Builders of CNC routers need a servo motor and matching drive for each gantry axis. The motor must turn a screw or pinion as the machine's control asks, hold position under cutting load, and run all day in dust and splashed coolant. The drive hangs in a crowded cabinet. Fitters must be able to wire it, read its state and change settings from the front, without a computer.

The buyer makes electric drive components on its own lines and will sell 60,000 sets a year. It is a middle-priced industrial product: cost matters, but a returned motor costs more. Dedicated tooling can be paid for. Skilled hand winding and hand fitting cannot be staffed.

If power or control fails, the drive must slow the motor unaided. Holding at standstill without power isn't needed. The safe stop needs two independent channels.

| Need | Target or limit |
|---|---|
| Continuous output | 850 W, 5.39 N m at 1500 rpm |
| Peak torque; top speed | 14.2 N m; 3000 rpm |
| Load at shaft end | 490 N across, 98 N along |
| Position reading | 24 bits a turn |
| Supply | Three-phase, 200 to 240 V |
| Machine face | 130 mm square, 110 mm spigot, four 9 mm holes on 145 mm circle |
| Coupling | 19 h6 shaft, 40 mm usable, 5 mm key, M5 end thread, end 58 mm ahead of face |
| Motor behind face | At most 150 mm; only connectors outside the 130 mm square |
| Drive with plugs, without cables | At most 80 wide, 190 high, 240 mm deep |
| Cabinet screws | Three M4, 58 by 160 mm |
| Mass of the set | At most 8 kg |
| Surroundings | Air to 40 °C; motor IP67 except at the shaft, bolted to a metal plate of 400 x 400 x 20 mm |

**Design reasoning**

**What the numbers ask for**

At 1500 rpm, 5.39 N m is 847 W. The hard cases are 14.2 N m in short bursts, the heat of 5.39 N m all day without a motor fan, and 490 N at a shaft end 58 mm ahead of the face.

A small motor with a 3:1 reducer would need only 1.8 N m, but it would have to run at 9000 rpm to give 3000, and the reducer adds play. I drive the shaft directly.

**Short and wide, to stay within 150 mm**

The face allows a body almost 130 mm across. I use a stator of 122 mm outside and 86 mm bore, with a stack 32 mm long. Peak torque then asks for 14.2 / (2π x 0.043² x 0.032) = 38 kPa of shear at the bore, and continuous torque for 14.5 kPa. A slimmer motor with a 60 mm bore would need a 66 mm stack for the same shear. That adds 34 mm and makes the motor about 169 mm long, which is too much.

The rotor carries ten poles of NdFeB magnets, 4.4 mm thick in the middle, on a laminated core. A glass-fibre band holds them, and 0.8 mm of air remains. Twelve teeth and ten poles cog 60 times a turn, or every 6°. The magnets lie in two rows turned 3° apart, so the main cogging of one row opposes that of the other.

**Winding without hands**

Each tooth carries 42 turns of 0.95 mm wire. Between finished coils only about 1.3 mm is free at the inner end, so a winding needle can't pass in a closed stator. Each tooth is therefore its own stack, wound in the open and then slid into its neighbour by a dovetail. That means 768 small sheets a motor, or 46 million a year, which suits a fast stamping die.

Four coils in series make a phase of about 0.47 ohm cold. At 6.9 A the copper gives 3 x 6.9² x 0.47 = 67 W, and more when hot. With an estimated 0.86 N m per ampere, continuous torque takes 6.3 A and peak torque 16.5 A. The drive gives 7.6 and 17 A. At 3000 rpm the motor generates 0.86 / √3 x 314 = 156 V hot, and about 171 V cold, out of 200 V.

**Getting the heat out**

A one-piece cast pot would save a joint. But an extruded 6063 tube conducts heat better than casting alloy and needs no draft, so its wall stays 3 mm over the stator. The tube sits between two die-cast A380 brackets.

The stator is shrunk in with 0.09 mm of interference. Aluminium outgrows steel by about 0.0014 mm per kelvin at this diameter, so the grip is gone near 85 °C. A film of epoxy then holds the stator and carries the heat. At peak torque its shear is only 0.02 MPa, but the hot frame pulls across it with 1.5 MPa; this bond is to be tested hot. A 4 mm dowel keys the stator as well.

**Shaft and bearings**

The bearing centres are 73 mm apart, and the load hangs 69 mm ahead of the front one. The front bearing carries 490 x 142 / 73 = 953 N and the rear 463 N. A 6206 in front, rated near 19.5 kN, gives about 95,000 hours at 1500 rpm by load alone; its grease will end sooner.

The front bearing is fixed both ways. The rear 6204 slides against a 180 N wave washer, so heat can lengthen the shaft. With a forward pull of 98 N, the front bearing then carries 278 N along the shaft. Together with the load across, that counts as 0.56 x 953 + 1.99 x 278 = 1087 N and leaves about 64,000 hours. The C45 shaft is weakest where 19 mm meets the 28 mm shoulder: 490 x 40 / 673 mm³ = 29 MPa in bending. Even tripled for the sharp corner, that is 87 MPa, against about 250 MPa that C45 bears endlessly.

**Reading 24 bits**

A glass disc with 512 periods turns on the shaft's tail. Each read head divides a period into 16,384 steps, which is 23 bits. Two heads, which aren't drawn, face each other across the axis. Their sum gives the 24th bit and cancels the disc's eccentricity.

**A drive that stands on edge**

Boards parallel to the cabinet wall would have at most 80 x 190 mm, or 152 cm². The power board alone needs about 208 cm². So the power and control boards stand at right angles to the wall, on either side of the web of a die-cast base.

The power module and rectifier sit on the web's left. On its right, eight fins rise in the rear half, with the control board ahead of them. An estimated 70 W of loss warms the fan's 11 m³/h by about 19 K at free flow. The case is moulded PC-ABS V0, with a flap over the digits and keys.

**Stopping**

At 3000 rpm the rotor, about 14 kg cm², holds 69 J. The two 470 µF bus capacitors can take 38 J between 283 V and their 400 V rating, or 21 J on a 240 V supply. A 40 ohm braking resistor on the base takes the rest.

If a supply fails, a relay drops and joins two phases through a 15 ohm resistor, which isn't drawn. That draws 171 / 15.9 = 11 A at most, within its 16 A contact. The two safety inputs block the upper and lower transistors separately.

**Cables and sealing**

Power and position leave by separate round sockets on one side. The phase leads pass a grommet and end in a keyed plug on the coil ends, with slack so that they can be plugged before the rear bracket closes. O-rings of 1.5 mm cord lie in 1.2 mm rebates, a squeeze of 20%. The power socket's screw holes are blind, with just under 0.9 mm of wall left to the winding space.

Without a shaft seal, coolant at the shaft would meet only the bearing's own seal. One of the usual 7 mm width would reach 0.5 mm into the circlip that turns behind it. The seal is therefore made to order, 5 mm wide, and stays 1.5 mm clear. Its greased lip runs on the 28 mm shoulder, which is ground and induction-hardened there.

**Assembly and service**

1. Motor: the front bearing goes into its bracket under a retainer, then the rotor, a circlip and the shaft seal. The wound frame goes over the rotor, guided against the magnets' pull. The rear bracket, encoder and cover follow.
2. Drive: power parts, resistor and fan go on the base, then the power board, left cover, insulating sheet, control board, right cover and front.

All field wiring unplugs at the front, except the earth wires, which go under two M4 screws there. Holes of 8 mm in the power board reach the module's and rectifier's screws, so these come off with the board.

**Check against the brief**

- Continuous output: current met, 6.3 of 7.6 A. The winding is estimated at 90 K above the air on the stated plate, not counting the shaft seal's friction, against 105 K for class F; to be tested at 40 °C. Holding still can double one phase's heat; the torque allowed then has to be worked out. So has the drive's heat, with the fan's real flow.
- Peak torque: 16.5 of 17 A, a thin margin; saturation is still to be worked out, and the torque to be tested hot.
- 3000 rpm: voltage suffices at light load. Little is left for torque when cold; to be tested.
- Shaft load: met for strength. By load the bearings last 64,000 hours; their grease life has to be worked out. A rearward push of 98 N and, with the shaft pointing up, 20 N from the rotor's weight of about 2 kg make 118 N. A 90 N washer would fall 28 N short, and the rotor could shift by the front bearing's play. The washer chosen gives 180 N. Less 30 N of tolerance, and 24 N if its seat is 0.2 mm too deep, 126 N remain, just 8 N to spare; bearing widths and heat must go into that sum before release.
- 24 bits: the count allows it; read heads and accuracy to be tested.
- Supply: mains parts suit 200 V; to be tested at 240 V.
- Machine face, coupling and cabinet screws: met, with 130 mm, 110 h7 and 9 mm on 145 mm; 19 h6 x 40 mm, 5 mm key, M5, 58 mm ahead; 58 x 160 mm.
- Motor size: met, 135.5 mm long and 129 mm across the body; only the power connector and its box stand outside.
- Drive size: met, 70 x 168 x 217 mm over the wire loops.
- Mass: met, 7.1 kg.
- IP67: to be tested. The power socket, an MS3102A, is of an unsealed class; a sealed one must replace it. The thin wall at the blind holes is the place to watch. As the motor has to run all day in splashed coolant, the shaft has a seal of its own. Its friction adds heat, which the test at 40 °C must include. Its lip will wear, and how long it lasts is to be tested too.
- Unaided slowing and two-channel stop: relay and safety port are drawn, but the 15 ohm resistor and the stop circuits aren't in the model yet; they must be added, and the stop tested with the machine's inertia.
- Wiring, reading and setting from the front: met, with plugs, digits and four keys.
- 60,000 a year: the processes suit it, and machines wind the teeth. The motor's leads are still plugged by hand, which takes no special skill.
- Cost: not costed.

design.py (build123d, millimetres) builds the pieces and their assembly, and ends with product, the parts list, where each made piece names the folder of its shop programs. Its other words: bodies: what moves as one, the first standing still; joins: how the copies of a body hold; joints: a tree, each at 0 in the pose drawn; after: joints that move first; holds_by: the pair that keeps a setting, or hand, or load; stops: copies that meet at the end of a range; followers: pushed along until they touch; cables: drawn only; order: each copy with the way it comes from, and how far; show: about six seconds of the product at work; stands: false if it is held, hung or bolted down; mounted: what a wall, door or bench holds; part_of: the larger machine; in_place: wound, tied or threaded where it sits; limbs: a latch, tab or flap that bends as part of its piece; yearly: how many are made in a year; spec: the ratings, loads, sizes and flows of such a product; drives: what moves each axis; tools: tool points with their payload. Part 1 of 3:

FILE: design.py
"""850 W AC servo motor on a 130 mm flange, and its 200 V single-axis drive."""
import math
from functools import cache

from build123d import *


ADD, CUT = Mode.ADD, Mode.SUBTRACT
DRAFT = 1.0
STOCK = 0.5  # left on cast faces that are machined
LEAD_IN = 0.5
PITCH = {2.5: 0.45, 3: 0.5, 4: 0.7, 5: 0.8, 6: 1.0}
CLEAR = {2.5: 2.9, 3: 3.4, 4: 4.5, 6: 6.6}
BOARD_T = 1.6
QUARTERS = (0, 90, 180, 270)
GROMMET_HOLE, GROMMET_BORE, GROMMET_WALL, GROMMET_D, GROMMET_LIP = 12, 8, 3, 16, 2
SPRING_T = 0.5  # DIN 137 washers, drawn down

# ---- Motor. Z runs rearward from the mounting face, +X points to the connectors.
FLANGE, FLANGE_T, FLANGE_R = 130, 12, 20
BOLT_CIRCLE, BOLT_HOLE = 145, 9
SPIGOT_D, SPIGOT_BORE, SPIGOT_H = 110, 100, 6  # 110 h7
JACK_HOLE, JACK_DEPTH = (43, 56.5), 7  # M4
TIE_SCREW, TIE_LENGTH, TIE_THREAD = (-33.5, 59.5), 25, 17  # M6, in a pinwheel
NOTCH_W, NOTCH_DEPTH = 12, 7
HUB_D, HUB_FACE, SEAL_BORE = 66, -5, 46  # the bore is the shaft seal's seat
SHAFT_SEAL_W = 5  # it ends 1.5 ahead of the circlip
WEB_FRONT, WEB_BACK, GUTTER = 2, 5.5, 3  # the front bracket's recessed wall
FACE_RIBS, RIB_KNOB = (60, 180, 300), 7
BODY_R, FLAT = 64, 64.5  # the round body, and the tops of its ribs and bosses
FRAME_FRONT, FRAME_BACK = 18, 64
TIE_BOSS = (-38.5, -27)
BOSS_GROOVES, GROOVE_W, GROOVE_DEPTH = (-35.6, -32.75, -29.9), 1.3, 0.8
RIB_BLOCK, RIB_FLOOR, RIB_T = (27.5, 38.5), 57, 1.6
SKIRT_CORE, CORNER_CORES = (28.6, 37, 56, 63), (((-43, 54.5), 4.6, 8.5), ((41.3, 52.3), 3, 4.5))  # cored holes in the thick places behind the flange
BEADS, BEAD_TOP = (-24.5, 24.7), 62
FRAME_HOLE = 118.5  # as extruded
REGISTER, REAR_REGISTER, REGISTER_PLAY, ROOM_R = 3, 4.7, 0.04, 57.5  # the spigots between frame and brackets; the rear one ends 0.3 behind the stator and shuts it in
CORD, SEAL_DEPTH, SEAL_WIDTH = 1.5, 1.2, 1.9  # O-rings and their rebates

FRONT_BEARING, FRONT_BEARING_Z = (30, 62, 16), 3  # 6206
REAR_BEARING, REAR_BEARING_Z = (20, 47, 14), 77  # 6204
BOSS_WALL = 4  # round both bearing seats
CREEP_RING_Z, CREEP_GROOVE_W = 84, 2  # an O-ring keeps the floating ring from creeping in its seat
RETAINER_D, RETAINER_BORE, RETAINER_T, RETAINER_SCREW_R, RETAINER_THREAD = 82, 54, 1.52, 36, 7.5
RETAINER_SCREWS = (0, 120, 240)
WAVE_D, WAVE_BORE, WAVE_T, WAVE_H = 46.6, 39.2, 0.7, 2.2  # 180 N on the floating bearing
CLIP_T, CLIP_GROOVE, CLIP_GROOVE_W = 1.5, 28.6, 1.6  # DIN 471 30

BAND_BACK, TIE_SEAT, BELL_BACK = 68, 74.5, 96
BAND = (-23.5, 24.7)
BELL_R, VALLEY_R, FIN_TIP_R = 59, (62.5, 47), (65.5, 61.5)
FIN_FIRST, FIN_PITCH, FINS, FIN_ROOT, FIN_TIP = -22.5, 6, 11, 2.8, 1.5
HOOD_WALL, HOOD_BACK, PILLAR_CORE = 3, 91, (19, 34)  # pockets under the corners and the pillars
NECK_R, NECK_BORE, NECK_BACK = 39.5, 66.6, 110.5
PILOT_D, PILOT_H = 71, 2.5  # centres the encoder cover
EAR, EAR_SCREW, EAR_T, EAR_THREAD = (14, 28.5, 28, 42), (24, 38), 4, 7
COVER_BACK, COVER_WALL, COVER_DRAFT = 135.5, 2.5, 2.5
POWER_Z, POWER_SQUARE, POWER_HOLES, POWER_BORE = 80.5, 35, 27, 29  # MIL-DTL-5015 shell 18
BOX_TOP, NOSE_FRONT, NOSE_TOP = 80.5, 48, 68
POWER_FLANGE_T, POWER_SHELL_D, POWER_TOP, CUP_R, CUP_DEPTH = 3, 28.6, 104, 5.5, 7
LEAD_HOLE_Z, GROMMET_SEAT, PAD_WALL, PAD_THREAD = 77, 60.1, 10, 6.2
PAD_DRILLED = 7  # with a flat bottom, so that the wall to the winding stays tight
EARTH_SCREW, TAG_T, TAG_H = (6, 88), 0.8, 5
BOX_FLOOR, BOX_WINDOW = 67, 11  # the earth screw clamps this floor, bare, onto the bracket
SIGNAL_AT, SIGNAL_SQUARE, SIGNAL_HOLES, SIGNAL_BORE, SIGNAL_CORE = (11.5, 123), 24, 18, 17, (18, 1.5)
SIGNAL_FACE, SIGNAL_FLANGE_T, SIGNAL_SHELL_D, SIGNAL_SHELL_H, SIGNAL_THREAD = 44.2, 2, 16, 6.5, 5.9
GASKET_T, GASKET_GAP = 1.0, 0.8

SHAFT_END, SHAFT_D, SHAFT_USABLE, SHOULDER_D = -58, 19, 40, 28  # 19 h6
KEY_W, KEYWAY_W, KEY_L, KEY_DEPTH, KEY_ANGLE = 5, 4.98, 25, 3, 135  # DIN 6885, P9
END_THREAD = 12  # M5
COLLAR_D, CORE_SEAT, WAIST_D, TAIL_D, STUB_D = 37, 32, 26, 12, 8
TIGHT, BEARING_TIGHT, SHRINK, STUB_PLAY = 0.04, 0.01, 0.09, 0.01
STACK_FRONT, SHEET_T, SHEETS = 27, 0.5, 64  # the die interlocks each stack and holds its length within 0.25
STACK = SHEET_T * SHEETS
STACK_BACK = STACK_FRONT + STACK
STATOR_D, STATOR_BORE, TEETH, TOOTH_W = 122, 86, 12, 10.5
DOVETAIL_R, DOVETAIL_NECK, DOVETAIL_TIP, DOVETAIL_L, DOVETAIL_PLAY = 58.7, 1.5, 1.9, 1.4, 0.02  # joins each tooth to the next
DOWEL_D, DOWEL_L, DOWEL_Z, DOWEL_TIGHT = 4, 6, 50, 0.03  # keys the stator without play; the nose of the connector box traps it
NOTCH = (58.8, STATOR_D / 2 + 0.6, -DOWEL_D / 2, DOWEL_D / 2)  # the winder grips each tooth here, and one notch takes the dowel
SHOE_BACK, SHOE_W, YOKE_FACE = 44.8, 18.6, 54.5  # along a tooth
FORMER_WALL, FORMER_CAP, FORMER_H, FORMER_SKIRT, FORMER_PLAY = 1, 1.5, 8, STACK / 2 - 0.3, 0.2
LINER_T, LINER_GAP = 0.18, 0.25  # the gap is from the middle of the slot
COIL_BUILD, WIRE_D, COIL_TAILS = (5.2, 7.0), 0.95, (50, 4)
STAR_BOARD = (50, 111)  # wide, so that it also keeps the leads off the rotor
LOOP_END, LOOP_R = 55, 8  # the phase leads' slack, before the grommet
PHASE_PLUG_R, PHASE_PLUG_TURN, PHASE_PITCH, PHASE_PIN, PHASE_PLUG = 38, 105, 7.92, 1.7, (19.6, 15, 10.5)
POLES, CORE_FLAT, MAGNET_W, MAGNET_R, MAGNET_CROWN, SKEW = 10, 37.6, 22, 42, 30, 3
PLATE_D, PLATE_BORE, PLATE_T, TAPE_T = 83, 31.95, 1.9, 0.2
ENCODER_SEAT, ENCODER_BOARD_Z, ENCODER_D, ENCODER_SCREW_R, ENCODER_THREAD = 103, 112, 61, 27, 6.2
ENCODER_SCREWS, ENCODER_PLUG = (60, 180, 300), (19, 0)
ENCODER_PILOT, ENCODER_PLAY, CRUSH, CRUSH_W = 67, 0.5, 0.08, 0.6  # six crush ribs centre the base in the neck
PEGS, PEG_D, PEG_HOLE = (0, 210), 2, 2.1  # they place the board on the base
DISC_D, DISC_BORE, DISC_T, DISC_Z, HUB_FLANGE, STUB_L, HUB_THREAD = 39, 12, 1, 108.5, 30, 4, 7.5
TRACK_R = 16.7  # 512 periods of 0.2048
REGISTER_D = STATOR_D - REGISTER_PLAY
REAR_FLOOR = REAR_BEARING_Z + REAR_BEARING[2] + WAVE_H
RETAINER_Z = FRONT_BEARING_Z + FRONT_BEARING[2]
RETAINER_SEAT = RETAINER_Z - 0.15  # the outer ring stands proud, so that the retainer clamps even the narrowest bearing
STAR_Z = STACK_BACK + FORMER_H

# ---- Drive. X across its front, Y up its height, Z from the mounting face to the front.
WIDTH, HEIGHT, DEPTH = 70, 160, 180
DRIVE_AT = (75.5, -40.5, 0)
WALL, DEEP_DRAFT = 1.8, 0.5
FOOT_T, FOOT_DROP, FOOT_SLOT = 4, 8, 5  # three M4 screws, 58 by 160
FOOT_SLOTS, FOOT_HOLES, FOOT_STEP = ((6, 4.5), (64, -5.5)), ((6, 154.5), (64, 154.5)), 2
FOOT_LAND, FOOT_LAND_H, FOOT_R = (15.4, 54), 0.6, 2
SINK_LEFT, SINK_FACE, SINK_EDGE, SINK_FRONT = 21, 25, 2.3, 94  # the base's web; it ends 5.5 short of the capacitors
RAIL_W, RAIL_FRONT = 15, 158
SINK_FIN_FIRST, SINK_FIN_PITCH, SINK_FINS, SINK_FIN_T, SINK_FIN_TIP, SINK_FIN_END = 11.8, 10.8, 8, 2.8, 64, 146
SINK_FIN_Z = [SINK_FIN_FIRST + k * SINK_FIN_PITCH for k in range(SINK_FINS)]
SEAM_X, SEAM_Z, SEAM_GAP = 17, 169, 0.2
STRAP = (0.3, 3.3, 80.3, 46)  # the base's strip in the bottom face: two y, its rear z, its right x
STRAP_DIMPLE, STRAP_DIMPLE_D, STRAP_POCKET, STRAP_WINDOW, STRAP_R, STRAP_FLOOR = (147.5, 23.7), 2.5, (129, 142, 19.2, 23.6), (104, 119, 31, 38), 2, 1.8  # in z and x
TAB, TAB_TOP, TAB_T, TAB_SCREWS, TAB_THREAD = (25, 44.3, -8, 1.5), 179, 11, ((29.6, -3.3), (39.6, -3.3)), 7.8
TAB_BACKING = (0.6, 4.6, 160, 175)  # two y, two z
RELIEF, RELIEF_FRONT = 11, 79  # room for the driver at the mounting screws
FAN_S, FAN_T, FAN_Y, FAN_Z = 40, 10, 3, SINK_FIN_Z[4]
FAN_X = SINK_FACE + FAN_S / 2
FAN_PAD = (9, 36, 4.5)  # squeezed to 3.2, it presses the fan onto the web with about 10 N
POWER_BOARD_X, CONTROL_BOARD_X = 6.8, 62.5  # their component faces
POST_D, POST_TOP, POST_THREAD, SHEET_FILM, STANDOFF = 6.2, 47, 7.2, 0.5, 15
POWER_POSTS = ((20, 33), (140, 33), (9, 152), (151, 152))
CONTROL_POSTS = ((9, 104), (151, 104), (9, 152), (151, 152))
COVER_POST = (80, SINK_FIN_Z[1])
LEFT_SCREWS = ((24, 17.2), (136, 17.2), (8, 93), (152, 93))
RIGHT_SCREWS = (*CONTROL_POSTS[:2], COVER_POST)
MODULE_AT, MODULE, MODULE_HOLES, MODULE_SEAT = (48, 60.4), (27, 44, 5.5), 40, 19
BRIDGE_AT, BRIDGE, BRIDGE_HOLE, BRIDGE_ROW, BRIDGE_PINS = (95.5, 79.5), (35, 25, MODULE[2]), -4, 18, (15, 7.5, 0, -7.5, -15)
PEDESTALS = ((MODULE_AT, 23, 48), (BRIDGE_AT, 31, 21))  # narrower than what they bear, so that the live legs stand 3 clear
DRIVER_HOLE = 8  # over the screws of module and rectifier, so that they come off with the board
MODULE_ROW, MODULE_POWER_PINS, PIN_TAIL = 15, range(18, -19, -6), 1.2  # the tails stand out of the solder side
MODULE_SIGNAL_PINS = (*[-20 + 1.8 * k for k in range(11)], 2.5, 4.5, 9, 11, 15.5, 17.5)
SUPPLY_AT, RELAY_AT, BRAKE_RELAY_AT = (131, 136.25), (39.2, 149.9), (39.2, 113)
RESISTOR_AT, RESISTOR, RESISTOR_HOLES, RESISTOR_BAY = (116, 71.2), (42, 20, 10), 50, 68.5
RESISTOR_WAY = (81, 10, 36)  # the notch for its leads in the foremost fin: y, width, floor
CAPACITORS, CAPACITOR_D, CAPACITOR_H = ((62, 114.5), (62, 145.5)), 30, 35
POLE_X, POLE_PITCH, MAINS_Y, MOTOR_Y, MAINS_POLES, MOTOR_POLES = 13, 7.5, 109.5, 25.8, 11, 3
PLUG_H, PLUG_NOSE, HEADER_L, KEYHOLE_X = 18, 11, 17, 4.3
PLUG_WINDOW, LAMP_AT = (6.5, 19.5, 6.3, 115), (8.3, 120.8)
BEVEL, BEVEL_DROP = 5, 2.5  # along the front's right edge
WELL_DEPTH, WELL_FLOOR, WELL_RIGHT = 5.5, 1.2, 65
WELLS = ((55.4, 94.2, 127.4), (51.2, 38.4, 92.9), (51.2, 24.3, 37), (51.2, 3, 23.1))  # left x, two y
PORTS = {"operator": (115.7, 20, 5.6), "usb": (100, 7.7, 4), "io": (66, 52, 8.3), "safety": (30.6, 10, 6), "encoder": (13, 13.6, 8.3)}  # y, length, height
PORT_LEGS = {"operator": (8.3, 5, 1.6), "usb": (2.2, 4.1, 1), "io": (23.6, 5.5, 2.8), "safety": (4, 7, 1.2), "encoder": (5.8, 8, 1.6)}  # two each: aside, behind the flange, hole
PORT_FLANGE = DEPTH - WELL_DEPTH - WELL_FLOOR - 0.3
FLAP_LEFT, FLAP_LOW, RECESS_FLOOR = 29.3, 129, 173
HINGE, KNUCKLE, KNUCKLE_R, EAR_R, EAR_W, EAR_GAP, PIN_D, FLAP_OPEN = (157.2, 175.8), (43.6, 61.6), 2.1, 2.5, 3, 0.15, 2, 92
PIN_L, PIN_HOLE, PIN_PLAY = 24, PIN_D - 0.02, 0.1
TONGUE, TONGUE_SLOT, DETENT = (62.6, 65.6, 144.5, 158), 1, 0.5  # it rests unbent, so that it does not creep, and its nub holds the flap shut or open with 8 N mm, twenty times what the flap's weight gives
HOOK, HOOK_T, HOOK_TIP, HOOK_BARB = (140, 146), 1, 169.3, 0.6  # it lets go at 3 to 4 N on the flap's lower edge
NAIL_NOTCH = (FLAP_LOW + 1.5, FLAP_LOW + 9.5, 1.5)
DISPLAY_Z, DISPLAY_BOARD, DISPLAY_SCREWS = 166.5, (27.3, 65.7, 128.4, 157), ((30.4, 134.5), (62.6, 134.5), (30.4, 153.3), (56, 153.3))
DISPLAY_LEAD, DISPLAY_SOCKET = (54, 132), (8.3, 4.3, 7.3)
DIGITS_AT, DIGITS, KEYS_X, KEYS_Y = (46.5, 145.3), (27, 9, 6), (36, 43, 50, 57), 134.5
TACT_W, TACT_BODY, TACT_H, TACT_D, TACT_TRAVEL, TACT_LEGS = 6, 3.5, 7, 3.5, 0.25, (4.5, 8)  # the floor round each button stops the finger
LATCHES, LATCH_W, LATCH_T, LATCH_TIP, LATCH_CATCH, BARB = (26, 136), 16, 1.5, 151.5, 154.5, 0.8
END_LATCH_X, END_LATCH_W, END_LATCH_Y = 10, 8, WALL + 0.1  # the left ones stand at the top and the bottom, beyond the power board and its solder tails
GUIDES = (45.8, 116)
LABEL_RECESS, FINGER_RECESS, RECESS_DEPTH = (55, 150, 83, 144), (18, 150, 159), 0.4
OPTION_BLANKS = ((100, 146, 112, 126), (62, 84, 110, 126), (38, 54, 114, 130))  # in the right side, where option modules plug in
VENT_W, VENT_PITCH, VENT_ROWS = 2.2, 5, (12, 160)  # in the top
RIBBON_POWER, RIBBON_CONTROL, RESISTOR_PLUG, FAN_PLUG, DISPLAY_PLUG = (132, 106), (132, 120), (84, 116), (17.5, 104), (140, 141)
RESISTOR_SOCKET, FAN_SOCKET = (8.5, 11.8, 16.5), (7.9, 8.5, 4.8)  # as mated


# ---- Features that many pieces share
def span(u0, u1, v0, v1, r=0, mode=ADD):
    """A rectangle by its limits, in the open sketch."""
    with Locations(((u0 + u1) / 2, (v0 + v1) / 2)):
        RectangleRounded(abs(u1 - u0), abs(v1 - v0), r, mode=mode) if r else Rectangle(abs(u1 - u0), abs(v1 - v0), mode=mode)


def block(x0, x1, y0, y1, z0, z1, mode=ADD):
    with Locations(((x0 + x1) / 2, (y0 + y1) / 2, (z0 + z1) / 2)):
        Box(abs(x1 - x0), abs(y1 - y0), abs(z1 - z0), mode=mode)


def level(z, turn=0):
    return Plane.XY.offset(z).rotated((0, 0, turn))


def side(x):
    """A plane across X; its sketch runs in y and z."""
    return Plane.YZ.offset(x)


def drafted(plane, limits, depth, taper=DRAFT, r=0, mode=ADD):
    """A rectangular pad or pocket that narrows away from its plane."""
    with BuildSketch(plane) as outline:
        span(*limits, r)
    extrude(outline.sketch, amount=abs(depth), dir=plane.z_dir * math.copysign(1, depth), taper=taper, mode=mode)


def rod(at, way, d, length, taper=0, mode=ADD):
    """A round pad or hole; with a taper it narrows from d along the way."""
    plane, end = Plane(origin=at, z_dir=way), d / 2 - length * math.tan(math.radians(taper))
    add(Solid.make_cone(d / 2, end, length, plane) if taper else Solid.make_cylinder(d / 2, length, plane), mode=mode)


def turned(points, mode=ADD):
    """A section of (radius, z) points revolved about Z."""
    with BuildSketch(Plane.XZ) as section:
        Polygon(*points, align=None)
    revolve(section.sketch, Axis.Z, mode=mode)


def tapped(at, way, d, depth):
    """A blind thread, with its tap drill two pitches deeper."""
    rod(at, way, d, depth, mode=CUT)
    rod(at, way, d - PITCH[d], depth + 2 * PITCH[d], mode=CUT)


def swung(point, angle):
    c, s = math.cos(math.radians(angle)), math.sin(math.radians(angle))
    return point[0] * c - point[1] * s, point[0] * s + point[1] * c


def pinwheel(point):
    return [swung(point, a) for a in QUARTERS]


def on_circle(r, angles):
    return [swung((r, 0), a) for a in angles]


def corners(centre, pitch):
    return [(centre[0] + u, centre[1] + v) for u, v in pinwheel((pitch / 2, pitch / 2))]


def about(centre, w, h):
    return centre[0] - w / 2, centre[0] + w / 2, centre[1] - h / 2, centre[1] + h / 2


def grown(limits, by):
    return limits[0] - by, limits[1] + by, limits[2] - by, limits[3] + by


UP, DOWN, RIGHT, LEFT = (0, 0, 1), (0, 0, -1), (1, 0, 0), (-1, 0, 0)
BOLT_HOLES = on_circle(BOLT_CIRCLE / 2, (45, 135, 225, 315))
POWER_SCREWS = corners((0, POWER_Z), POWER_HOLES)
SIGNAL_SCREWS = corners(SIGNAL_AT, SIGNAL_HOLES)
MODULE_SCREWS = [(MODULE_AT[0], MODULE_AT[1] + s * MODULE_HOLES / 2) for s in (-1, 1)]
SEAT_SCREWS = [*MODULE_SCREWS, (BRIDGE_AT[0], BRIDGE_AT[1] + BRIDGE_HOLE)]
RESISTOR_SCREWS = [(RESISTOR_AT[0] + s * RESISTOR_HOLES / 2, RESISTOR_AT[1]) for s in (-1, 1)]


# ---- Motor housing
@cache
def cast_front_bracket():
    seat_r, skirt = FRONT_BEARING[1] / 2, FRAME_FRONT + STOCK - FLANGE_T
    room_r, face, spigot_r = STATOR_D / 2 - STOCK, FRAME_FRONT + STOCK, SPIGOT_D / 2 + STOCK
    with BuildPart() as bracket:
        drafted(level(FLANGE_T), about((0, 0), FLANGE, FLANGE), -FLANGE_T - STOCK, r=FLANGE_R)
        rod((0, 0, FLANGE_T), UP, 2 * BODY_R + 0.2, skirt, DRAFT)
        for a in QUARTERS:  # the skirt follows the frame's bosses, ribs and beads
            for x0, x1, top in (*TIE_BOSS, FLAT), (*RIB_BLOCK, FLAT), *[(x - 1, x + 1, BEAD_TOP) for x in BEADS]:
                drafted(level(FLANGE_T, a), (x0, x1, 45, top), skirt, r=0.6)
            drafted(level(face, a), SKIRT_CORE, 3 - FRAME_FRONT, 2.2, 2.5, CUT)
            rod((*swung(TIE_SCREW, a), face), DOWN, CLEAR[6] - 0.4, face - NOTCH_DEPTH, 2, CUT)
            for at, d, depth in CORNER_CORES:
                rod((*swung(at, a), FLANGE_T), DOWN, d, depth, 3, CUT)
            rod((*swung(JACK_HOLE, a), -STOCK), UP, 3.15, JACK_DEPTH + 1.5, 2, CUT)
            drafted(level(-STOCK, a), (TIE_SCREW[0] - NOTCH_W / 2, TIE_SCREW[0] + NOTCH_W / 2, TIE_SCREW[1] - NOTCH_W / 2, FLANGE), NOTCH_DEPTH + STOCK, 2, NOTCH_W / 2 - 0.4, CUT)
        rod((0, 0, FLANGE_T), UP, RETAINER_D, RETAINER_Z + STOCK - FLANGE_T)
        turned([(0, 0), (spigot_r + 0.1, 0), (spigot_r - 0.1, -SPIGOT_H), (0, -SPIGOT_H)])
        turned([(0, -SPIGOT_H), (SPIGOT_BORE / 2, -SPIGOT_H), (SPIGOT_BORE / 2 - 0.4, WEB_FRONT - 1), (SPIGOT_BORE / 2 - 1.4, WEB_FRONT), (HUB_D / 2 + 1.4, WEB_FRONT),
                (HUB_D / 2 + 0.4, WEB_FRONT - 1), (HUB_D / 2, HUB_FACE), (0, HUB_FACE)], CUT)  # the recessed face
        turned([(0, RETAINER_Z + STOCK), (seat_r + BOSS_WALL, RETAINER_Z + STOCK), (seat_r + BOSS_WALL + 0.4, WEB_BACK + 1), (seat_r + BOSS_WALL + 1.4, WEB_BACK),
                (SPIGOT_BORE / 2, WEB_BACK), (SPIGOT_D / 2, GUTTER), (room_r - 1.1, GUTTER), (room_r - 0.3, GUTTER + 0.8), (room_r, face), (room_r, face + 2), (0, face + 2)], CUT)  # room for the coil ends
        for a in FACE_RIBS:
            drafted(level(WEB_FRONT + 0.5, a), (HUB_D / 2 - 1, SPIGOT_BORE / 2 + 1, -2, 2), HUB_FACE + 1.5 - WEB_FRONT, 4)
            rod((*swung((SPIGOT_BORE / 2 - RIB_KNOB / 2 + 1, 0), a), WEB_FRONT + 0.5), DOWN, RIB_KNOB, WEB_FRONT - HUB_FACE - 1.2, 4)
        for a in range(30, 360, 60):  # ribs inside
            drafted(level(GUTTER - 0.5, a), (seat_r + 2, room_r + 1, -1.6, 1.6), 11.5, 2)
        for x, y in on_circle(RETAINER_SCREW_R, RETAINER_SCREWS):
            rod((x, y, WEB_BACK - 0.5), UP, 7.6, RETAINER_Z + 1 - WEB_BACK, 1.5)
        turned([(0, HUB_FACE), (SEAL_BORE / 2 - 0.4, HUB_FACE), (SEAL_BORE / 2 - 0.7, FRONT_BEARING_Z - 2), (RETAINER_BORE / 2 - 0.3, FRONT_BEARING_Z - 2), (RETAINER_BORE / 2, FRONT_BEARING_Z + STOCK),
                (seat_r - 0.8, FRONT_BEARING_Z + STOCK), (seat_r - 0.3, RETAINER_Z + STOCK), (0, RETAINER_Z + STOCK)], CUT)  # cored bore
        for x, y in BOLT_HOLES:
            rod((x, y, -STOCK), UP, BOLT_HOLE + 0.5, FLANGE_T + STOCK, 1.15, CUT)
    return bracket.part


FRONT_RECESS = [(STATOR_D / 2 + SEAL_WIDTH, FRAME_FRONT), (STATOR_D / 2 + SEAL_WIDTH, FRAME_FRONT - SEAL_DEPTH), (STATOR_D / 2 + 0.3, FRAME_FRONT - SEAL_DEPTH), (STATOR_D / 2, FRAME_FRONT - SEAL_DEPTH - 0.3),
                (STATOR_D / 2, FRAME_FRONT - REGISTER - 0.3)]


def make_front_bracket():
    spigot_r, seat_r, above = SPIGOT_D / 2 - 0.01, FRONT_BEARING[1] / 2, RETAINER_Z + 2
    with BuildPart() as bracket:
        add(cast_front_bracket())
        turned([(FLANGE, 0), (spigot_r, 0), (spigot_r, LEAD_IN - SPIGOT_H), (spigot_r - 1, -SPIGOT_H - LEAD_IN), (FLANGE, -SPIGOT_H - LEAD_IN)], CUT)  # mounting face and spigot
        turned([(FLANGE, FRAME_FRONT), *FRONT_RECESS, (ROOM_R, FRONT_RECESS[-1][1]), (ROOM_R, above), (FLANGE, above)], CUT)  # joint face, seal rebate and register
        turned([(0, HUB_FACE), (SEAL_BORE / 2 + LEAD_IN, HUB_FACE), (SEAL_BORE / 2, HUB_FACE + LEAD_IN), (SEAL_BORE / 2, FRONT_BEARING_Z), (seat_r, FRONT_BEARING_Z), (seat_r, RETAINER_SEAT - LEAD_IN),
                (seat_r + LEAD_IN, RETAINER_SEAT), (RETAINER_D / 2 + 1, RETAINER_SEAT), (RETAINER_D / 2 + 1, above), (0, above)], CUT)  # seal bore and bearing seat, 62 H7
        for x, y in pinwheel(TIE_SCREW):
            rod((x, y, 0), UP, CLEAR[6], FRAME_FRONT, mode=CUT)
        for x, y in pinwheel(JACK_HOLE):
            tapped((x, y, 0), UP, 4, JACK_DEPTH)
        for x, y in on_circle(RETAINER_SCREW_R, RETAINER_SCREWS):
            tapped((x, y, RETAINER_SEAT), DOWN, 3, RETAINER_THREAD)
    return bracket.part


def frame_section():
    """The extruded outline: a tube with a screw boss and a block of ribs on each side."""
    with BuildSketch() as quarter:
        span(*TIE_BOSS, 45, FLAT)
        span(*RIB_BLOCK, 45, RIB_FLOOR)
        for x in RIB_BLOCK[0] + RIB_T / 2, sum(RIB_BLOCK) / 2, RIB_BLOCK[1] - RIB_T / 2:
            span(x - RIB_T / 2, x + RIB_T / 2, 45, FLAT)
        for x in BEADS:
            span(x - RIB_T / 2, x + RIB_T / 2, 45, BEAD_TOP)
        for x in BOSS_GROOVES:
            span(x - GROOVE_W / 2, x + GROOVE_W / 2, FLAT - GROOVE_DEPTH, FLAT, mode=CUT)
    with BuildSketch() as section:
        Circle(BODY_R)
        with PolarLocations(0, 4):
            add(quarter.sketch)
        fillet([v for v in section.vertices() if math.hypot(v.X, v.Y) > BODY_R + 1.5 and abs(max(abs(v.X), abs(v.Y)) - FLAT + GROOVE_DEPTH) > 0.1], 0.4)
    return section.sketch


FRAME_BORE = [(STATOR_D / 2, STACK_FRONT), (STATOR_D / 2, FRAME_BACK - SEAL_DEPTH - 0.3), (STATOR_D / 2 + 0.3, FRAME_BACK - SEAL_DEPTH), (STATOR_D / 2 + SEAL_WIDTH, FRAME_BACK - SEAL_DEPTH), (STATOR_D / 2 + SEAL_WIDTH, FRAME_BACK)]


def make_frame():
    lip, register_r = FRAME_FRONT - REGISTER, REGISTER_D / 2
    with BuildPart() as frame:
        with BuildSketch(level(FRAME_FRONT)):
            add(frame_section())
        extrude(amount=FRAME_BACK - FRAME_FRONT)
        turned([(0, lip), (register_r - LEAD_IN, lip), (register_r, lip + LEAD_IN), (register_r, FRAME_FRONT), (0, FRAME_FRONT)])  # register for the front bracket
        rod((0, 0, lip), UP, FRAME_HOLE, FRAME_BACK - lip, mode=CUT)
        turned([(0, STACK_FRONT), *FRAME_BORE, (0, FRAME_BACK)], CUT)  # the stator stops on the step
        for x, y in pinwheel(TIE_SCREW):
            tapped((x, y, FRAME_FRONT), UP, 6, TIE_THREAD)
            tapped((x, y, FRAME_BACK), DOWN, 6, TIE_THREAD)
        rod((BODY_R, 0, DOWEL_Z), LEFT, DOWEL_D - DOWEL_TIGHT, DOWEL_L, mode=CUT)
    return frame.part


def bell_fin(x):
    """A cooling fin of the rear bracket: it starts at the band and sinks to the rim of the bell."""
    with BuildPart() as fin:
        for z, t, r in zip((BAND_BACK, BELL_BACK), (FIN_ROOT, FIN_TIP), FIN_TIP_R):
            with BuildSketch(level(z)):
                span(x - t / 2, x + t / 2, 22, min(math.sqrt(r * r - x * x), FLAT - 0.2))
        loft()
    return fin.part


@cache
def cast_rear_bracket():
    face, lip, seat_r, neck_end = FRAME_BACK - STOCK, FRAME_BACK - REAR_REGISTER - STOCK, REAR_BEARING[1] / 2, NECK_BACK + STOCK
    fin_x = [FIN_FIRST + k * FIN_PITCH for k in range(FINS)]
    with BuildPart() as hoods:  # the full bell stands at the corners and under the connector
        turned([(0, BAND_BACK), (BODY_R - 0.3, BAND_BACK), (BELL_R + 0.15, BELL_BACK - 1), (BELL_R - 1, BELL_BACK), (0, BELL_BACK)])
        for a in QUARTERS[:3]:
            drafted(level(BAND_BACK, a), (fin_x[0], fin_x[-1], 0, FLANGE), BELL_BACK - BAND_BACK, 0, mode=CUT)
    with BuildPart() as bracket:
        turned([(0, lip), (STATOR_D / 2 + STOCK, lip), (STATOR_D / 2 + STOCK + 0.1, face), (BODY_R, face), (BODY_R - 0.3, BAND_BACK), (VALLEY_R[0], BAND_BACK), (VALLEY_R[1], BELL_BACK),
                (NECK_R + 0.4, BELL_BACK), (NECK_R, neck_end), (PILOT_D / 2 + STOCK + 0.1, neck_end), (PILOT_D / 2 + STOCK, neck_end + PILOT_H), (0, neck_end + PILOT_H)])
        add(hoods.part)
        for a in QUARTERS:
            drafted(level(face, a), (*TIE_BOSS, 45, FLAT), TIE_SEAT - face, r=0.8)
            drafted(level(face, a), (RIB_BLOCK[0] - 0.5, RIB_BLOCK[1] + 0.6, 45, FLAT), BAND_BACK - face, r=0.6)
            drafted(level(neck_end - 25, a), grown(EAR, 0.4), 25, r=2.9)  # pillar under each ear of the cover
        for a in QUARTERS[:3]:
            drafted(level(face, a), (BAND[0] - 0.6, BAND[1] + 2.5, 45, FLAT), BAND_BACK - face)
            add([bell_fin(x).rotate(Axis.Z, a) for x in fin_x])
        drafted(level(face), (52, FLAT + 1, -POWER_SQUARE / 2 - 0.3, POWER_SQUARE / 2 + 0.3), POWER_Z + POWER_SQUARE / 2 - face)  # pad for the connector box
        turned([(0, lip), (ROOM_R + 0.8, lip), (ROOM_R + 0.3, BAND_BACK + 1.5), (VALLEY_R[1] - 2, REAR_FLOOR - STOCK), (seat_r + BOSS_WALL + 1.5, REAR_FLOOR - STOCK), (seat_r + BOSS_WALL + 0.5, REAR_FLOOR - 1.5),
                (seat_r + BOSS_WALL, REAR_BEARING_Z - 1), (seat_r - 0.3, REAR_BEARING_Z - 1), (seat_r - 0.8, REAR_FLOOR - STOCK), (0, REAR_FLOOR - STOCK)], CUT)
        with BuildSketch(level(BAND_BACK)) as pockets:
            with PolarLocations(0, 4):
                span(-FLANGE, fin_x[0] - HOOD_WALL, fin_x[-1] + HOOD_WALL, FLANGE)
            span(fin_x[-1] + HOOD_WALL, FLANGE, -FLANGE, FLANGE)
            span(HOOD_WALL - fin_x[0], FLANGE, -FLANGE, fin_x[0] - HOOD_WALL)
            Circle(ROOM_R, mode=Mode.INTERSECT)
            fillet(pockets.vertices(), 2)
        extrude(amount=HOOD_BACK - BAND_BACK, taper=2.5, mode=CUT)
        for x, y in pinwheel(TIE_SCREW):
            rod((x, y, face), UP, CLEAR[6] - 0.4, TIE_SEAT - face, 2, CUT)
        for x, y in pinwheel(PILLAR_CORE):
            rod((x, y, REAR_FLOOR - 1), UP, 6.6, NECK_BACK - REAR_FLOOR - 2.5, 3, CUT)
        rod((0, 0, neck_end + PILOT_H), DOWN, NECK_BORE, neck_end + PILOT_H - BELL_BACK, 1.5, CUT)
        for x, y in on_circle(ENCODER_SCREW_R, ENCODER_SCREWS):
            rod((x, y, BELL_BACK - 0.5), UP, 7.4, ENCODER_SEAT + 1 - BELL_BACK, 2)
        rod((0, 0, REAR_FLOOR - STOCK), UP, TAIL_D, BELL_BACK - REAR_FLOOR + STOCK, 3, CUT)
    return bracket.part


def make_rear_bracket():
    register_r, lip, seat_r, pilot_r = REGISTER_D / 2, FRAME_BACK - REAR_REGISTER, REAR_BEARING[1] / 2 + 0.01, (PILOT_D - REGISTER_PLAY) / 2
    pilot_end, mouth = NECK_BACK + PILOT_H, REAR_BEARING_Z - 1
    with BuildPart() as bracket:
        add(cast_rear_bracket())
        turned([(FLANGE, FRAME_BACK), (register_r, FRAME_BACK), (register_r, lip + LEAD_IN), (register_r - LEAD_IN, lip), (0, lip), (0, lip - 2), (FLANGE, lip - 2)], CUT)
        turned([(0, mouth), (seat_r + LEAD_IN, mouth), (seat_r, mouth + LEAD_IN), (seat_r, REAR_FLOOR), (0, REAR_FLOOR)], CUT)  # sliding seat, 47 H7
        rod((0, 0, CREEP_RING_Z - CREEP_GROOVE_W / 2), UP, REAR_BEARING[1] + 2 * SEAL_DEPTH, CREEP_GROOVE_W, mode=CUT)
        rod((0, 0, REAR_FLOOR), UP, TAIL_D + 1, BELL_BACK - REAR_FLOOR, mode=CUT)
        turned([(FLANGE, NECK_BACK), (pilot_r, NECK_BACK), (pilot_r, pilot_end - LEAD_IN), (pilot_r - LEAD_IN, pilot_end), (0, pilot_end), (0, pilot_end + 2), (FLANGE, pilot_end + 2)], CUT)
        turned([(0, ENCODER_SEAT), (ENCODER_PILOT / 2, ENCODER_SEAT), (ENCODER_PILOT / 2, pilot_end - LEAD_IN), (ENCODER_PILOT / 2 + LEAD_IN, pilot_end), (0, pilot_end)], CUT)
        block(FLAT, FLAT + 2, -POWER_SQUARE, POWER_SQUARE, FRAME_BACK, NECK_BACK, CUT)
        for x, y in pinwheel(TIE_SCREW):
            rod((x, y, FRAME_BACK), UP, CLEAR[6], TIE_SEAT - FRAME_BACK, mode=CUT)
        for x, y in pinwheel(EAR_SCREW):
            tapped((x, y, NECK_BACK), DOWN, 3, EAR_THREAD)
        for x, y in on_circle(ENCODER_SCREW_R, ENCODER_SCREWS):
            tapped((x, y, ENCODER_SEAT), DOWN, 3, ENCODER_THREAD)
        for y, z in POWER_SCREWS:
            rod((FLAT, y, z), LEFT, 3, PAD_THREAD, mode=CUT)
            rod((FLAT, y, z), LEFT, 3 - PITCH[3], PAD_DRILLED, mode=CUT)
        rod((FLAT, 0, LEAD_HOLE_Z), LEFT, GROMMET_HOLE, PAD_WALL, mode=CUT)
        rod((FLAT, 0, LEAD_HOLE_Z), LEFT, GROMMET_D + 0.5, FLAT - GROMMET_SEAT, mode=CUT)
        rod((FLAT, *EARTH_SCREW), LEFT, 4, PAD_WALL, mode=CUT)
    return bracket.part


@cache
def cast_encoder_cover():
    face = NECK_BACK - STOCK
    with BuildPart() as cover:
        rod((0, 0, face), UP, 2 * NECK_R, COVER_BACK - face, COVER_DRAFT)
        fillet(cover.edges().group_by(Axis.Z)[-1], 1)
        for a in QUARTERS:
            drafted(level(face, a), EAR, EAR_T + STOCK, 2, 2.5)
        drafted(level(face), (25, SIGNAL_FACE + 0.9, SIGNAL_AT[0] - SIGNAL_SQUARE / 2 - 0.5, SIGNAL_AT[0] + SIGNAL_SQUARE / 2 + 0.5), COVER_BACK - face)
        turned([(0, face), (PILOT_D / 2 - 0.3, face), (PILOT_D / 2 - 0.9, COVER_BACK - COVER_WALL - 1), (PILOT_D / 2 - 1.9, COVER_BACK - COVER_WALL), (0, COVER_BACK - COVER_WALL)], CUT)
        rod((SIGNAL_FACE + 1, *SIGNAL_AT), LEFT, SIGNAL_BORE, *SIGNAL_CORE, CUT)
    return cover.part


def make_encoder_cover():
    with BuildPart() as cover:
        add(cast_encoder_cover())
        rod((0, 0, NECK_BACK), DOWN, FLANGE, 1, mode=CUT)
        rod((0, 0, NECK_BACK), UP, PILOT_D, PILOT_H + 0.5, mode=CUT)
        rod((0, 0, NECK_BACK), UP, PILOT_D + 2 * SEAL_WIDTH, SEAL_DEPTH, mode=CUT)
        block(SIGNAL_FACE, SIGNAL_FACE + 2, -SIGNAL_SQUARE, 2 * SIGNAL_SQUARE, NECK_BACK, COVER_BACK, CUT)
        for x, y in pinwheel(EAR_SCREW):
            rod((x, y, NECK_BACK), UP, CLEAR[3], EAR_T, mode=CUT)
        for y, z in SIGNAL_SCREWS:
            tapped((SIGNAL_FACE, y, z), LEFT, 2.5, SIGNAL_THREAD)
    return cover.part


def make_connector_box():
    """It raises the power socket over the leads, and slopes down onto the frame."""
    foot, front, back = FLAT + GASKET_GAP, POWER_Z - POWER_SQUARE / 2, POWER_Z + POWER_SQUARE / 2
    slope = (BOX_TOP - NOSE_TOP) / (front - NOSE_FRONT)
    with BuildPart() as pocket:  # cores out the nose
        drafted(side(foot), (2.5 - POWER_SQUARE / 2, POWER_SQUARE / 2 - 2.5, NOSE_FRONT + 3, front - 1), BOX_TOP - foot, 2, 1.5)
        split(bisect_by=Plane((NOSE_TOP - 3, 0, NOSE_FRONT), z_dir=(-1, 0, slope)))
    with BuildPart() as box:
        drafted(side(foot), (-POWER_SQUARE / 2 - 0.3, POWER_SQUARE / 2 + 0.3, NOSE_FRONT, back + 0.3), BOX_TOP - foot, r=2)
        split(bisect_by=Plane((NOSE_TOP, 0, NOSE_FRONT), z_dir=(-1, 0, slope)))
        add(pocket.part, mode=CUT)
        rod((foot, 0, POWER_Z), LEFT, POWER_BORE - 0.4, GASKET_GAP, 5)  # it stands in the gasket and bears on the bracket
        rod((BOX_TOP, 0, POWER_Z), LEFT, POWER_BORE + 0.6, BOX_TOP - BOX_FLOOR, 1.5, CUT)
        for at, d in ((0, LEAD_HOLE_Z), BOX_WINDOW), (EARTH_SCREW, CLEAR[4] + 0.3):
            rod((BOX_FLOOR, *at), LEFT, d, BOX_FLOOR - FLAT, 3, CUT)
        for y, z in POWER_SCREWS:
            rod((foot, y, z), RIGHT, CLEAR[3] + 0.6, BOX_TOP - foot, 1.2, CUT)
    return box.part


def make_retainer():
    with BuildPart() as retainer:
        with BuildSketch():
            Circle(RETAINER_D / 2)
            Circle(RETAINER_BORE / 2, mode=CUT)
            with Locations(*on_circle(RETAINER_SCREW_R, RETAINER_SCREWS)):
                Circle(CLEAR[3] / 2, mode=CUT)
        extrude(amount=RETAINER_T)
    return retainer.part


# ---- Rotor
SHAFT_SHOULDER, CLIP_Z, SEAT_FRONT = SHAFT_END + SHAFT_USABLE, FRONT_BEARING_Z - CLIP_GROOVE_W, STACK_FRONT - PLATE_T
SEAT_BACK, JOURNAL_BACK, SHAFT_TAIL = STACK_BACK + PLATE_T + 1.1, REAR_BEARING_Z + REAR_BEARING[2] + 0.5, ENCODER_SEAT + STUB_L
FRONT_JOURNAL, REAR_JOURNAL, KNURL_D = FRONT_BEARING[0] + BEARING_TIGHT, REAR_BEARING[0] + BEARING_TIGHT, CORE_SEAT + TIGHT
SHAFT_FRONT = [(SHAFT_D - 2, SHAFT_END), (SHAFT_D, SHAFT_END + 1), (SHAFT_D, SHAFT_SHOULDER), (SHOULDER_D - 4, SHAFT_SHOULDER), (SHOULDER_D, SHAFT_SHOULDER + 2), (SHOULDER_D, CLIP_Z - 2.5),
               (FRONT_JOURNAL - 1, CLIP_Z - 2.5), (FRONT_JOURNAL, CLIP_Z - 2), (FRONT_JOURNAL, RETAINER_Z), (COLLAR_D - 1, RETAINER_Z), (COLLAR_D, RETAINER_Z + 0.5), (COLLAR_D, SEAT_FRONT)]  # diameter, z
SHAFT_REAR = [(STUB_D - 1, SHAFT_TAIL), (STUB_D - STUB_PLAY, SHAFT_TAIL - 0.5), (STUB_D - STUB_PLAY, ENCODER_SEAT), (TAIL_D, ENCODER_SEAT), (TAIL_D, JOURNAL_BACK), (REAR_JOURNAL - 1, JOURNAL_BACK), (REAR_JOURNAL, JOURNAL_BACK - 0.5),
              (REAR_JOURNAL, REAR_BEARING_Z), (WAIST_D, REAR_BEARING_Z), (WAIST_D, SEAT_BACK), (KNURL_D - 1, SEAT_BACK), (KNURL_D, SEAT_BACK - 1), (KNURL_D, SEAT_FRONT)]


def make_shaft():
    with BuildPart() as shaft:
        turned([(0, SHAFT_END), *[(d / 2, z) for d, z in SHAFT_FRONT + SHAFT_REAR[::-1]], (0, SHAFT_TAIL)])  # the core's seat is knurled; drawn plain. The shoulder is ground and induction-hardened under the seal's lip
        turned([(CLIP_GROOVE / 2, CLIP_Z), (COLLAR_D, CLIP_Z), (COLLAR_D, FRONT_BEARING_Z), (CLIP_GROOVE / 2, FRONT_BEARING_Z)], CUT)
        with BuildSketch(side(SHAFT_D / 2 - KEY_DEPTH)):
            with Locations((0, SHAFT_END)):
                SlotOverall(2 * KEY_L, KEYWAY_W, rotation=90)
        extrude(amount=KEY_DEPTH + 1, mode=CUT)
        tapped((0, 0, SHAFT_END), UP, 5, END_THREAD)
        tapped((0, 0, SHAFT_TAIL), DOWN, 3, HUB_THREAD)
    return shaft.part


def make_key():
    with BuildPart() as key:
        with BuildSketch():
            SlotOverall(KEY_L, KEY_W)
        extrude(amount=KEY_W)
        chamfer(key.edges().filter_by(Plane.XY), 0.3)
    return key.part


def rotor_outline():
    """Ten flats for the magnets, with a nib between each two that places them."""
    nib = CORE_FLAT * math.tan(math.pi / POLES)
    pole = [(CORE_FLAT + 0.8, -MAGNET_W / 2 - 0.1), (CORE_FLAT, -MAGNET_W / 2 - 0.1), (CORE_FLAT, MAGNET_W / 2 + 0.1), (CORE_FLAT + 0.8, MAGNET_W / 2 + 0.1)]
    assert nib > MAGNET_W / 2 + 0.5
    return [swung(p, k * 360 / POLES) for k in range(POLES) for p in pole]


def make_rotor_lamination():
    with BuildPart() as lamination:  # without the dimples that interlock the stack
        with BuildSketch():
            Polygon(*rotor_outline(), align=None)
            Circle(CORE_SEAT / 2, mode=CUT)
        extrude(amount=SHEET_T)
    return lamination.part


def make_balance_plate():
    with BuildPart() as plate:
        with BuildSketch():
            Circle(PLATE_D / 2)
            Circle(PLATE_BORE / 2, mode=CUT)
        extrude(amount=PLATE_T)
    return plate.part


def make_magnet():
    """It thins toward its edges, which lowers the cogging."""
    with BuildPart() as magnet:
        with BuildSketch():
            span(CORE_FLAT, MAGNET_R + 1, -MAGNET_W / 2, MAGNET_W / 2)
            with Locations((MAGNET_R - MAGNET_CROWN, 0)):
                Circle(MAGNET_CROWN, mode=Mode.INTERSECT)
        extrude(amount=STACK / 2)
    return magnet.part


def ring(outer, inner, height):
    with BuildPart() as part:
        with BuildSketch():
            Circle(outer / 2)
            Circle(inner / 2, mode=CUT)
        extrude(amount=height)
    return part.part


def make_rotor_tape():
    return ring(2 * (MAGNET_R + TAPE_T), 2 * MAGNET_R, STACK)


# ---- Stator
HALF_PITCH = 180 / TEETH


def dovetail(turn, play):
    """The tongue on the joint that lies at this angle, as it points to the next tooth."""
    neck, tip = DOVETAIL_NECK / 2 + play, DOVETAIL_TIP / 2 + play
    return [swung((DOVETAIL_R + u, v), turn) for u, v in ((-neck, -0.1), (neck, -0.1), (tip, DOVETAIL_L + play), (-tip, DOVETAIL_L + play))]


def make_stator_lamination():
    """One tooth with its share of the yoke. The twelve stacks are wound apart, and then slid together."""
    far = STATOR_D
    half = [(0, 0), (0, SHOE_W / 2), (SHOE_BACK, SHOE_W / 2), (SHOE_BACK, TOOTH_W / 2), (YOKE_FACE, TOOTH_W / 2), *[(x, x * math.tan(math.radians(HALF_PITCH))) for x in (YOKE_FACE, far)], (far, 0)]
    with BuildPart() as lamination:  # without the dimples that interlock the stack
        with BuildSketch():
            Polygon(*half[::-1], align=None)
            mirror(about=Plane.XZ)
            Circle((STATOR_D + SHRINK) / 2, mode=Mode.INTERSECT)
            Circle(STATOR_BORE / 2, mode=CUT)
            Polygon(*dovetail(HALF_PITCH, 0), align=None)
            Polygon(*dovetail(-HALF_PITCH, DOVETAIL_PLAY), align=None, mode=CUT)
            span(*NOTCH, mode=CUT)
        extrude(amount=SHEET_T)
    return lamination.part


def make_slot_liner():
    """Paper that lines half a slot over the whole stack, under the formers' skirts, and folds shut over the coil."""
    slope = math.tan(math.radians(HALF_PITCH))
    with BuildPart() as liner:  # its two flaps overlap; drawn closed
        with BuildSketch():
            for inset, mode in (0, ADD), (LINER_T, CUT):
                x0, x1, y = SHOE_BACK + inset, YOKE_FACE - inset, TOOTH_W / 2 + inset
                Polygon((x0, y), (x1, y), *[(x, x * slope - LINER_GAP - inset) for x in (x1, x0)], align=None, mode=mode)
        extrude(amount=STACK / 2, both=True)
    return liner.part


FORMER_IN, FORMER_OUT, FORMER_SIDE = SHOE_BACK + FORMER_PLAY, YOKE_FACE - FORMER_PLAY, TOOTH_W / 2 + FORMER_PLAY

def make_coil_former():
    """Half a bobbin. It sits on the end of a tooth at z = 0, and its skirts reach to the middle of both slot liners, so that the coil's heat has no air to cross."""
    wing_in, wing_out, t = SHOE_W / 2 + 1.5, 13.8, FORMER_WALL
    lining = [(FORMER_IN, FORMER_SIDE), (FORMER_OUT, FORMER_SIDE), (FORMER_OUT, wing_out), (FORMER_OUT - t, wing_out), (FORMER_OUT - t, FORMER_SIDE + t),
              (FORMER_IN + t, FORMER_SIDE + t), (FORMER_IN + t, wing_in), (FORMER_IN, wing_in)]
    with BuildPart() as former:
        with BuildSketch():
            Polygon(*lining, align=None)
            mirror(about=Plane.XZ)
        extrude(amount=FORMER_SKIRT, dir=DOWN, taper=DEEP_DRAFT)
        drafted(Plane.XY, (FORMER_IN, FORMER_IN + t, -wing_in, wing_in), FORMER_H, DEEP_DRAFT)
        drafted(Plane.XY, (FORMER_OUT - t, FORMER_OUT, -wing_out, wing_out), FORMER_H, DEEP_DRAFT)
        with BuildSketch(side(FORMER_IN + t / 2)) as cap:
            span(-FORMER_SIDE - t, FORMER_SIDE + t, 0, FORMER_CAP)
            fillet(cap.vertices().group_by(Axis.Y)[-1], 1.2)
        extrude(amount=FORMER_OUT - FORMER_IN - t)
    return former.part


def make_coil():
    """42 turns of 0.95 mm wire in five to seven layers, centred on the stack, with both tails rising through the connection board."""
    w, h, x0, x1 = 2 * (FORMER_SIDE + FORMER_WALL), STACK + 2 * FORMER_CAP, FORMER_IN + FORMER_WALL, FORMER_OUT - FORMER_WALL
    with BuildPart() as coil:
        for x, build in zip((x0, x1), COIL_BUILD):
            with BuildSketch(side(x)):
                RectangleRounded(w + 2 * build, h + 2 * min(build, 6), 6)
        loft()
        drafted(side(x0), about((0, 0), w, h), x1 - x0, 0, 1.2, CUT)
        for s in -1, 1:
            rod((COIL_TAILS[0], s * COIL_TAILS[1], h / 2 + 2), UP, WIRE_D, FORMER_H + BOARD_T - FORMER_CAP - 1.4)
    return coil.part


def coil_tails():
    return [swung((COIL_TAILS[0], s * COIL_TAILS[1]), k * 360 / TEETH) for k in range(TEETH) for s in (-1, 1)]


PHASE_PINS = [swung((PHASE_PLUG_R + s * PHASE_PITCH, 0), PHASE_PLUG_TURN) for s in (-1, 0, 1)]


def make_connection_board():
    with BuildPart() as board:
        with BuildSketch():
            Circle(STAR_BOARD[1] / 2)
            Circle(STAR_BOARD[0] / 2, mode=CUT)
            with Locations(*coil_tails()):
                Circle(WIRE_D / 2 + 0.1, mode=CUT)
            with Locations(*PHASE_PINS):
                Circle(PHASE_PIN / 2, mode=CUT)
        extrude(amount=BOARD_T)
    return board.part


def make_phase_socket():
    w, l, h = PHASE_PLUG
    return side_socket(w, l, h, 5)


# ---- Encoder
HUB_SECTION = [(STUB_D / 2 + 0.3, ENCODER_SEAT + 0.2), (DISC_BORE / 2 + 1, ENCODER_SEAT + 0.2), (DISC_BORE / 2 + 1, DISC_Z - 2), (HUB_FLANGE / 2, DISC_Z - 2), (HUB_FLANGE / 2, DISC_Z), (DISC_BORE / 2 - 0.05, DISC_Z),
               (DISC_BORE / 2 - 0.05, DISC_Z + DISC_T - 0.3), (DISC_BORE / 2 - 0.35, DISC_Z + DISC_T), (CLEAR[3] / 2, DISC_Z + DISC_T), (CLEAR[3] / 2, SHAFT_TAIL), (STUB_D / 2, SHAFT_TAIL), (STUB_D / 2, ENCODER_SEAT + 0.5)]


def make_encoder_hub():
    with BuildPart() as hub:  # clamped at any angle; the encoder then stores where the poles lie
        turned(HUB_SECTION)
    return hub.part


def make_code_disc():
    """It floats 0.1 on its pilot. With the shaft turning under a camera, its track is pushed true within 0.005, and UV light then sets the glue."""
    return ring(DISC_D, DISC_BORE, DISC_T)


def make_encoder_base():
    """It spaces the board from the bracket and keeps dust off the disc."""
    high, floor, shield, rim = ENCODER_BOARD_Z - ENCODER_SEAT, 1.5, DISC_D / 2 + 1.5, (ENCODER_PILOT + CRUSH) / 2
    with BuildPart() as base:
        turned([(DISC_BORE / 2 + 2, 0), (rim - 0.3, 0), (rim, 0.3), (rim, floor), (shield + 1.5, floor), (shield + 1.35, high), (shield + 0.15, high), (shield, floor), (DISC_BORE / 2 + 2, floor)])
        with BuildSketch():
            Circle(rim + 1)
            Circle((ENCODER_PILOT - ENCODER_PLAY) / 2, mode=CUT)
            with PolarLocations(rim, 6, 30):
                Rectangle(4, CRUSH_W, mode=CUT)
        extrude(amount=floor, mode=CUT)
        for x, y in on_circle(ENCODER_SCREW_R, ENCODER_SCREWS):
            rod((x, y, floor), UP, 6.4, high - floor, DRAFT)
            rod((x, y, 0), UP, CLEAR[3] + 0.1, high, DRAFT, CUT)
        for x, y in on_circle(ENCODER_SCREW_R, PEGS):
            rod((x, y, floor), UP, 3.4, high - floor, DRAFT)
            rod((x, y, high), UP, PEG_D, BOARD_T)
            rod((x, y, high + BOARD_T), UP, PEG_D, 0.6, 30)
    return base.part


def make_encoder_board():
    with BuildPart() as board:
        with BuildSketch():
            Circle(ENCODER_D / 2)
            Circle(4, mode=CUT)
            with Locations(*on_circle(ENCODER_SCREW_R, ENCODER_SCREWS)):
                Circle(1.6, mode=CUT)
            with Locations(*on_circle(ENCODER_SCREW_R, PEGS)):
                Circle(PEG_HOLE / 2, mode=CUT)
        extrude(amount=BOARD_T)
    return board.part


# ---- The motor's sockets, each with its axis along Z and the back of its flange at z = 0
def flange_plate(square, holes, hole, thickness, bore=0):
    with BuildPart() as plate:
        with BuildSketch():
            RectangleRounded(square, square, 2)
            with Locations(*corners((0, 0), holes)):
                Circle(hole / 2, mode=CUT)
            if bore:
                Circle(bore / 2, mode=CUT)
        extrude(amount=thickness)
    return plate.part


def make_power_gasket():
    return flange_plate(POWER_SQUARE, POWER_HOLES, CLEAR[3], GASKET_T, POWER_BORE)


def make_signal_gasket():
    return flange_plate(SIGNAL_SQUARE, SIGNAL_HOLES, CLEAR[2.5], GASKET_T, SIGNAL_BORE)


def make_power_socket():
    high = POWER_TOP - BOX_TOP - GASKET_GAP
    with BuildPart() as socket:
        add(flange_plate(POWER_SQUARE, POWER_HOLES, CLEAR[3], POWER_FLANGE_T))
        rod((0, 0, -4), UP, POWER_BORE - 1.5, 4)
        rod((0, 0, 0), UP, POWER_SHELL_D, high)
        rod((0, 0, high), DOWN, 24, 14, mode=CUT)
        block(10.5, 12.5, -1.2, 1.2, high - 14, high - 1)  # polarising key
        for x, y in on_circle(CUP_R, QUARTERS):
            rod((x, y, high - 14), UP, 2.4, 10)
            rod((x, y, -CUP_DEPTH), UP, 3.4, 3)  # solder cup
    return socket.part


def make_signal_socket():
    high = SIGNAL_FLANGE_T + SIGNAL_SHELL_H
    with BuildPart() as socket:
        add(flange_plate(SIGNAL_SQUARE, SIGNAL_HOLES, CLEAR[2.5], SIGNAL_FLANGE_T))
        rod((0, 0, -5), UP, SIGNAL_BORE - 1.5, 5)
        rod((0, 0, 0), UP, SIGNAL_SHELL_D, high)
        rod((0, 0, high), DOWN, 13, 7, mode=CUT)
        block(5.6, 7, -0.8, 0.8, high - 7, high - 1)  # polarising key
        for x, y in on_circle(3.8, range(22, 360, 45)) + on_circle(1.3, (0, 180)):
            rod((x, y, high - 7), UP, 0.8, 5)
    return socket.part


def dust_cap(outer, bore, high, hollow):
    """A dipped vinyl cap that stretches over its shell, with the drip on its crown."""
    with BuildPart() as cap:
        rod((0, 0, 0), UP, outer, high)
        fillet(cap.edges().group_by(Axis.Z)[-1], outer * 0.28)
        with Locations((0, 0, high - outer * 0.05)):
            Sphere(outer * 0.09)
        turned([(0, 0), (bore / 2 - 0.02, 0), (bore / 2 - 0.02, hollow), (bore / 4, high - 1.8), (0, high - 1.8)], CUT)  # as stretched; free, it is 0.5 smaller
    return cap.part


def make_power_cap():
    return dust_cap(31.6, POWER_SHELL_D, 25.5, POWER_TOP - BOX_TOP - GASKET_GAP - POWER_FLANGE_T)


def make_signal_cap():
    return dust_cap(19.4, SIGNAL_SHELL_D, 10, SIGNAL_SHELL_H)


EARTH_REACH = math.dist(EARTH_SCREW, (0, POWER_Z + CUP_R))


def make_earth_tag():
    with BuildPart() as tag:
        rod((0, 0, 0), UP, 8, TAG_T)
        block(0, EARTH_REACH, -1.7, 1.7, 0, TAG_T)
        rod((EARTH_REACH, 0, 0), UP, 3.4, TAG_H)
        rod((0, 0, 0), UP, 4.3, TAG_T, mode=CUT)
    return tag.part
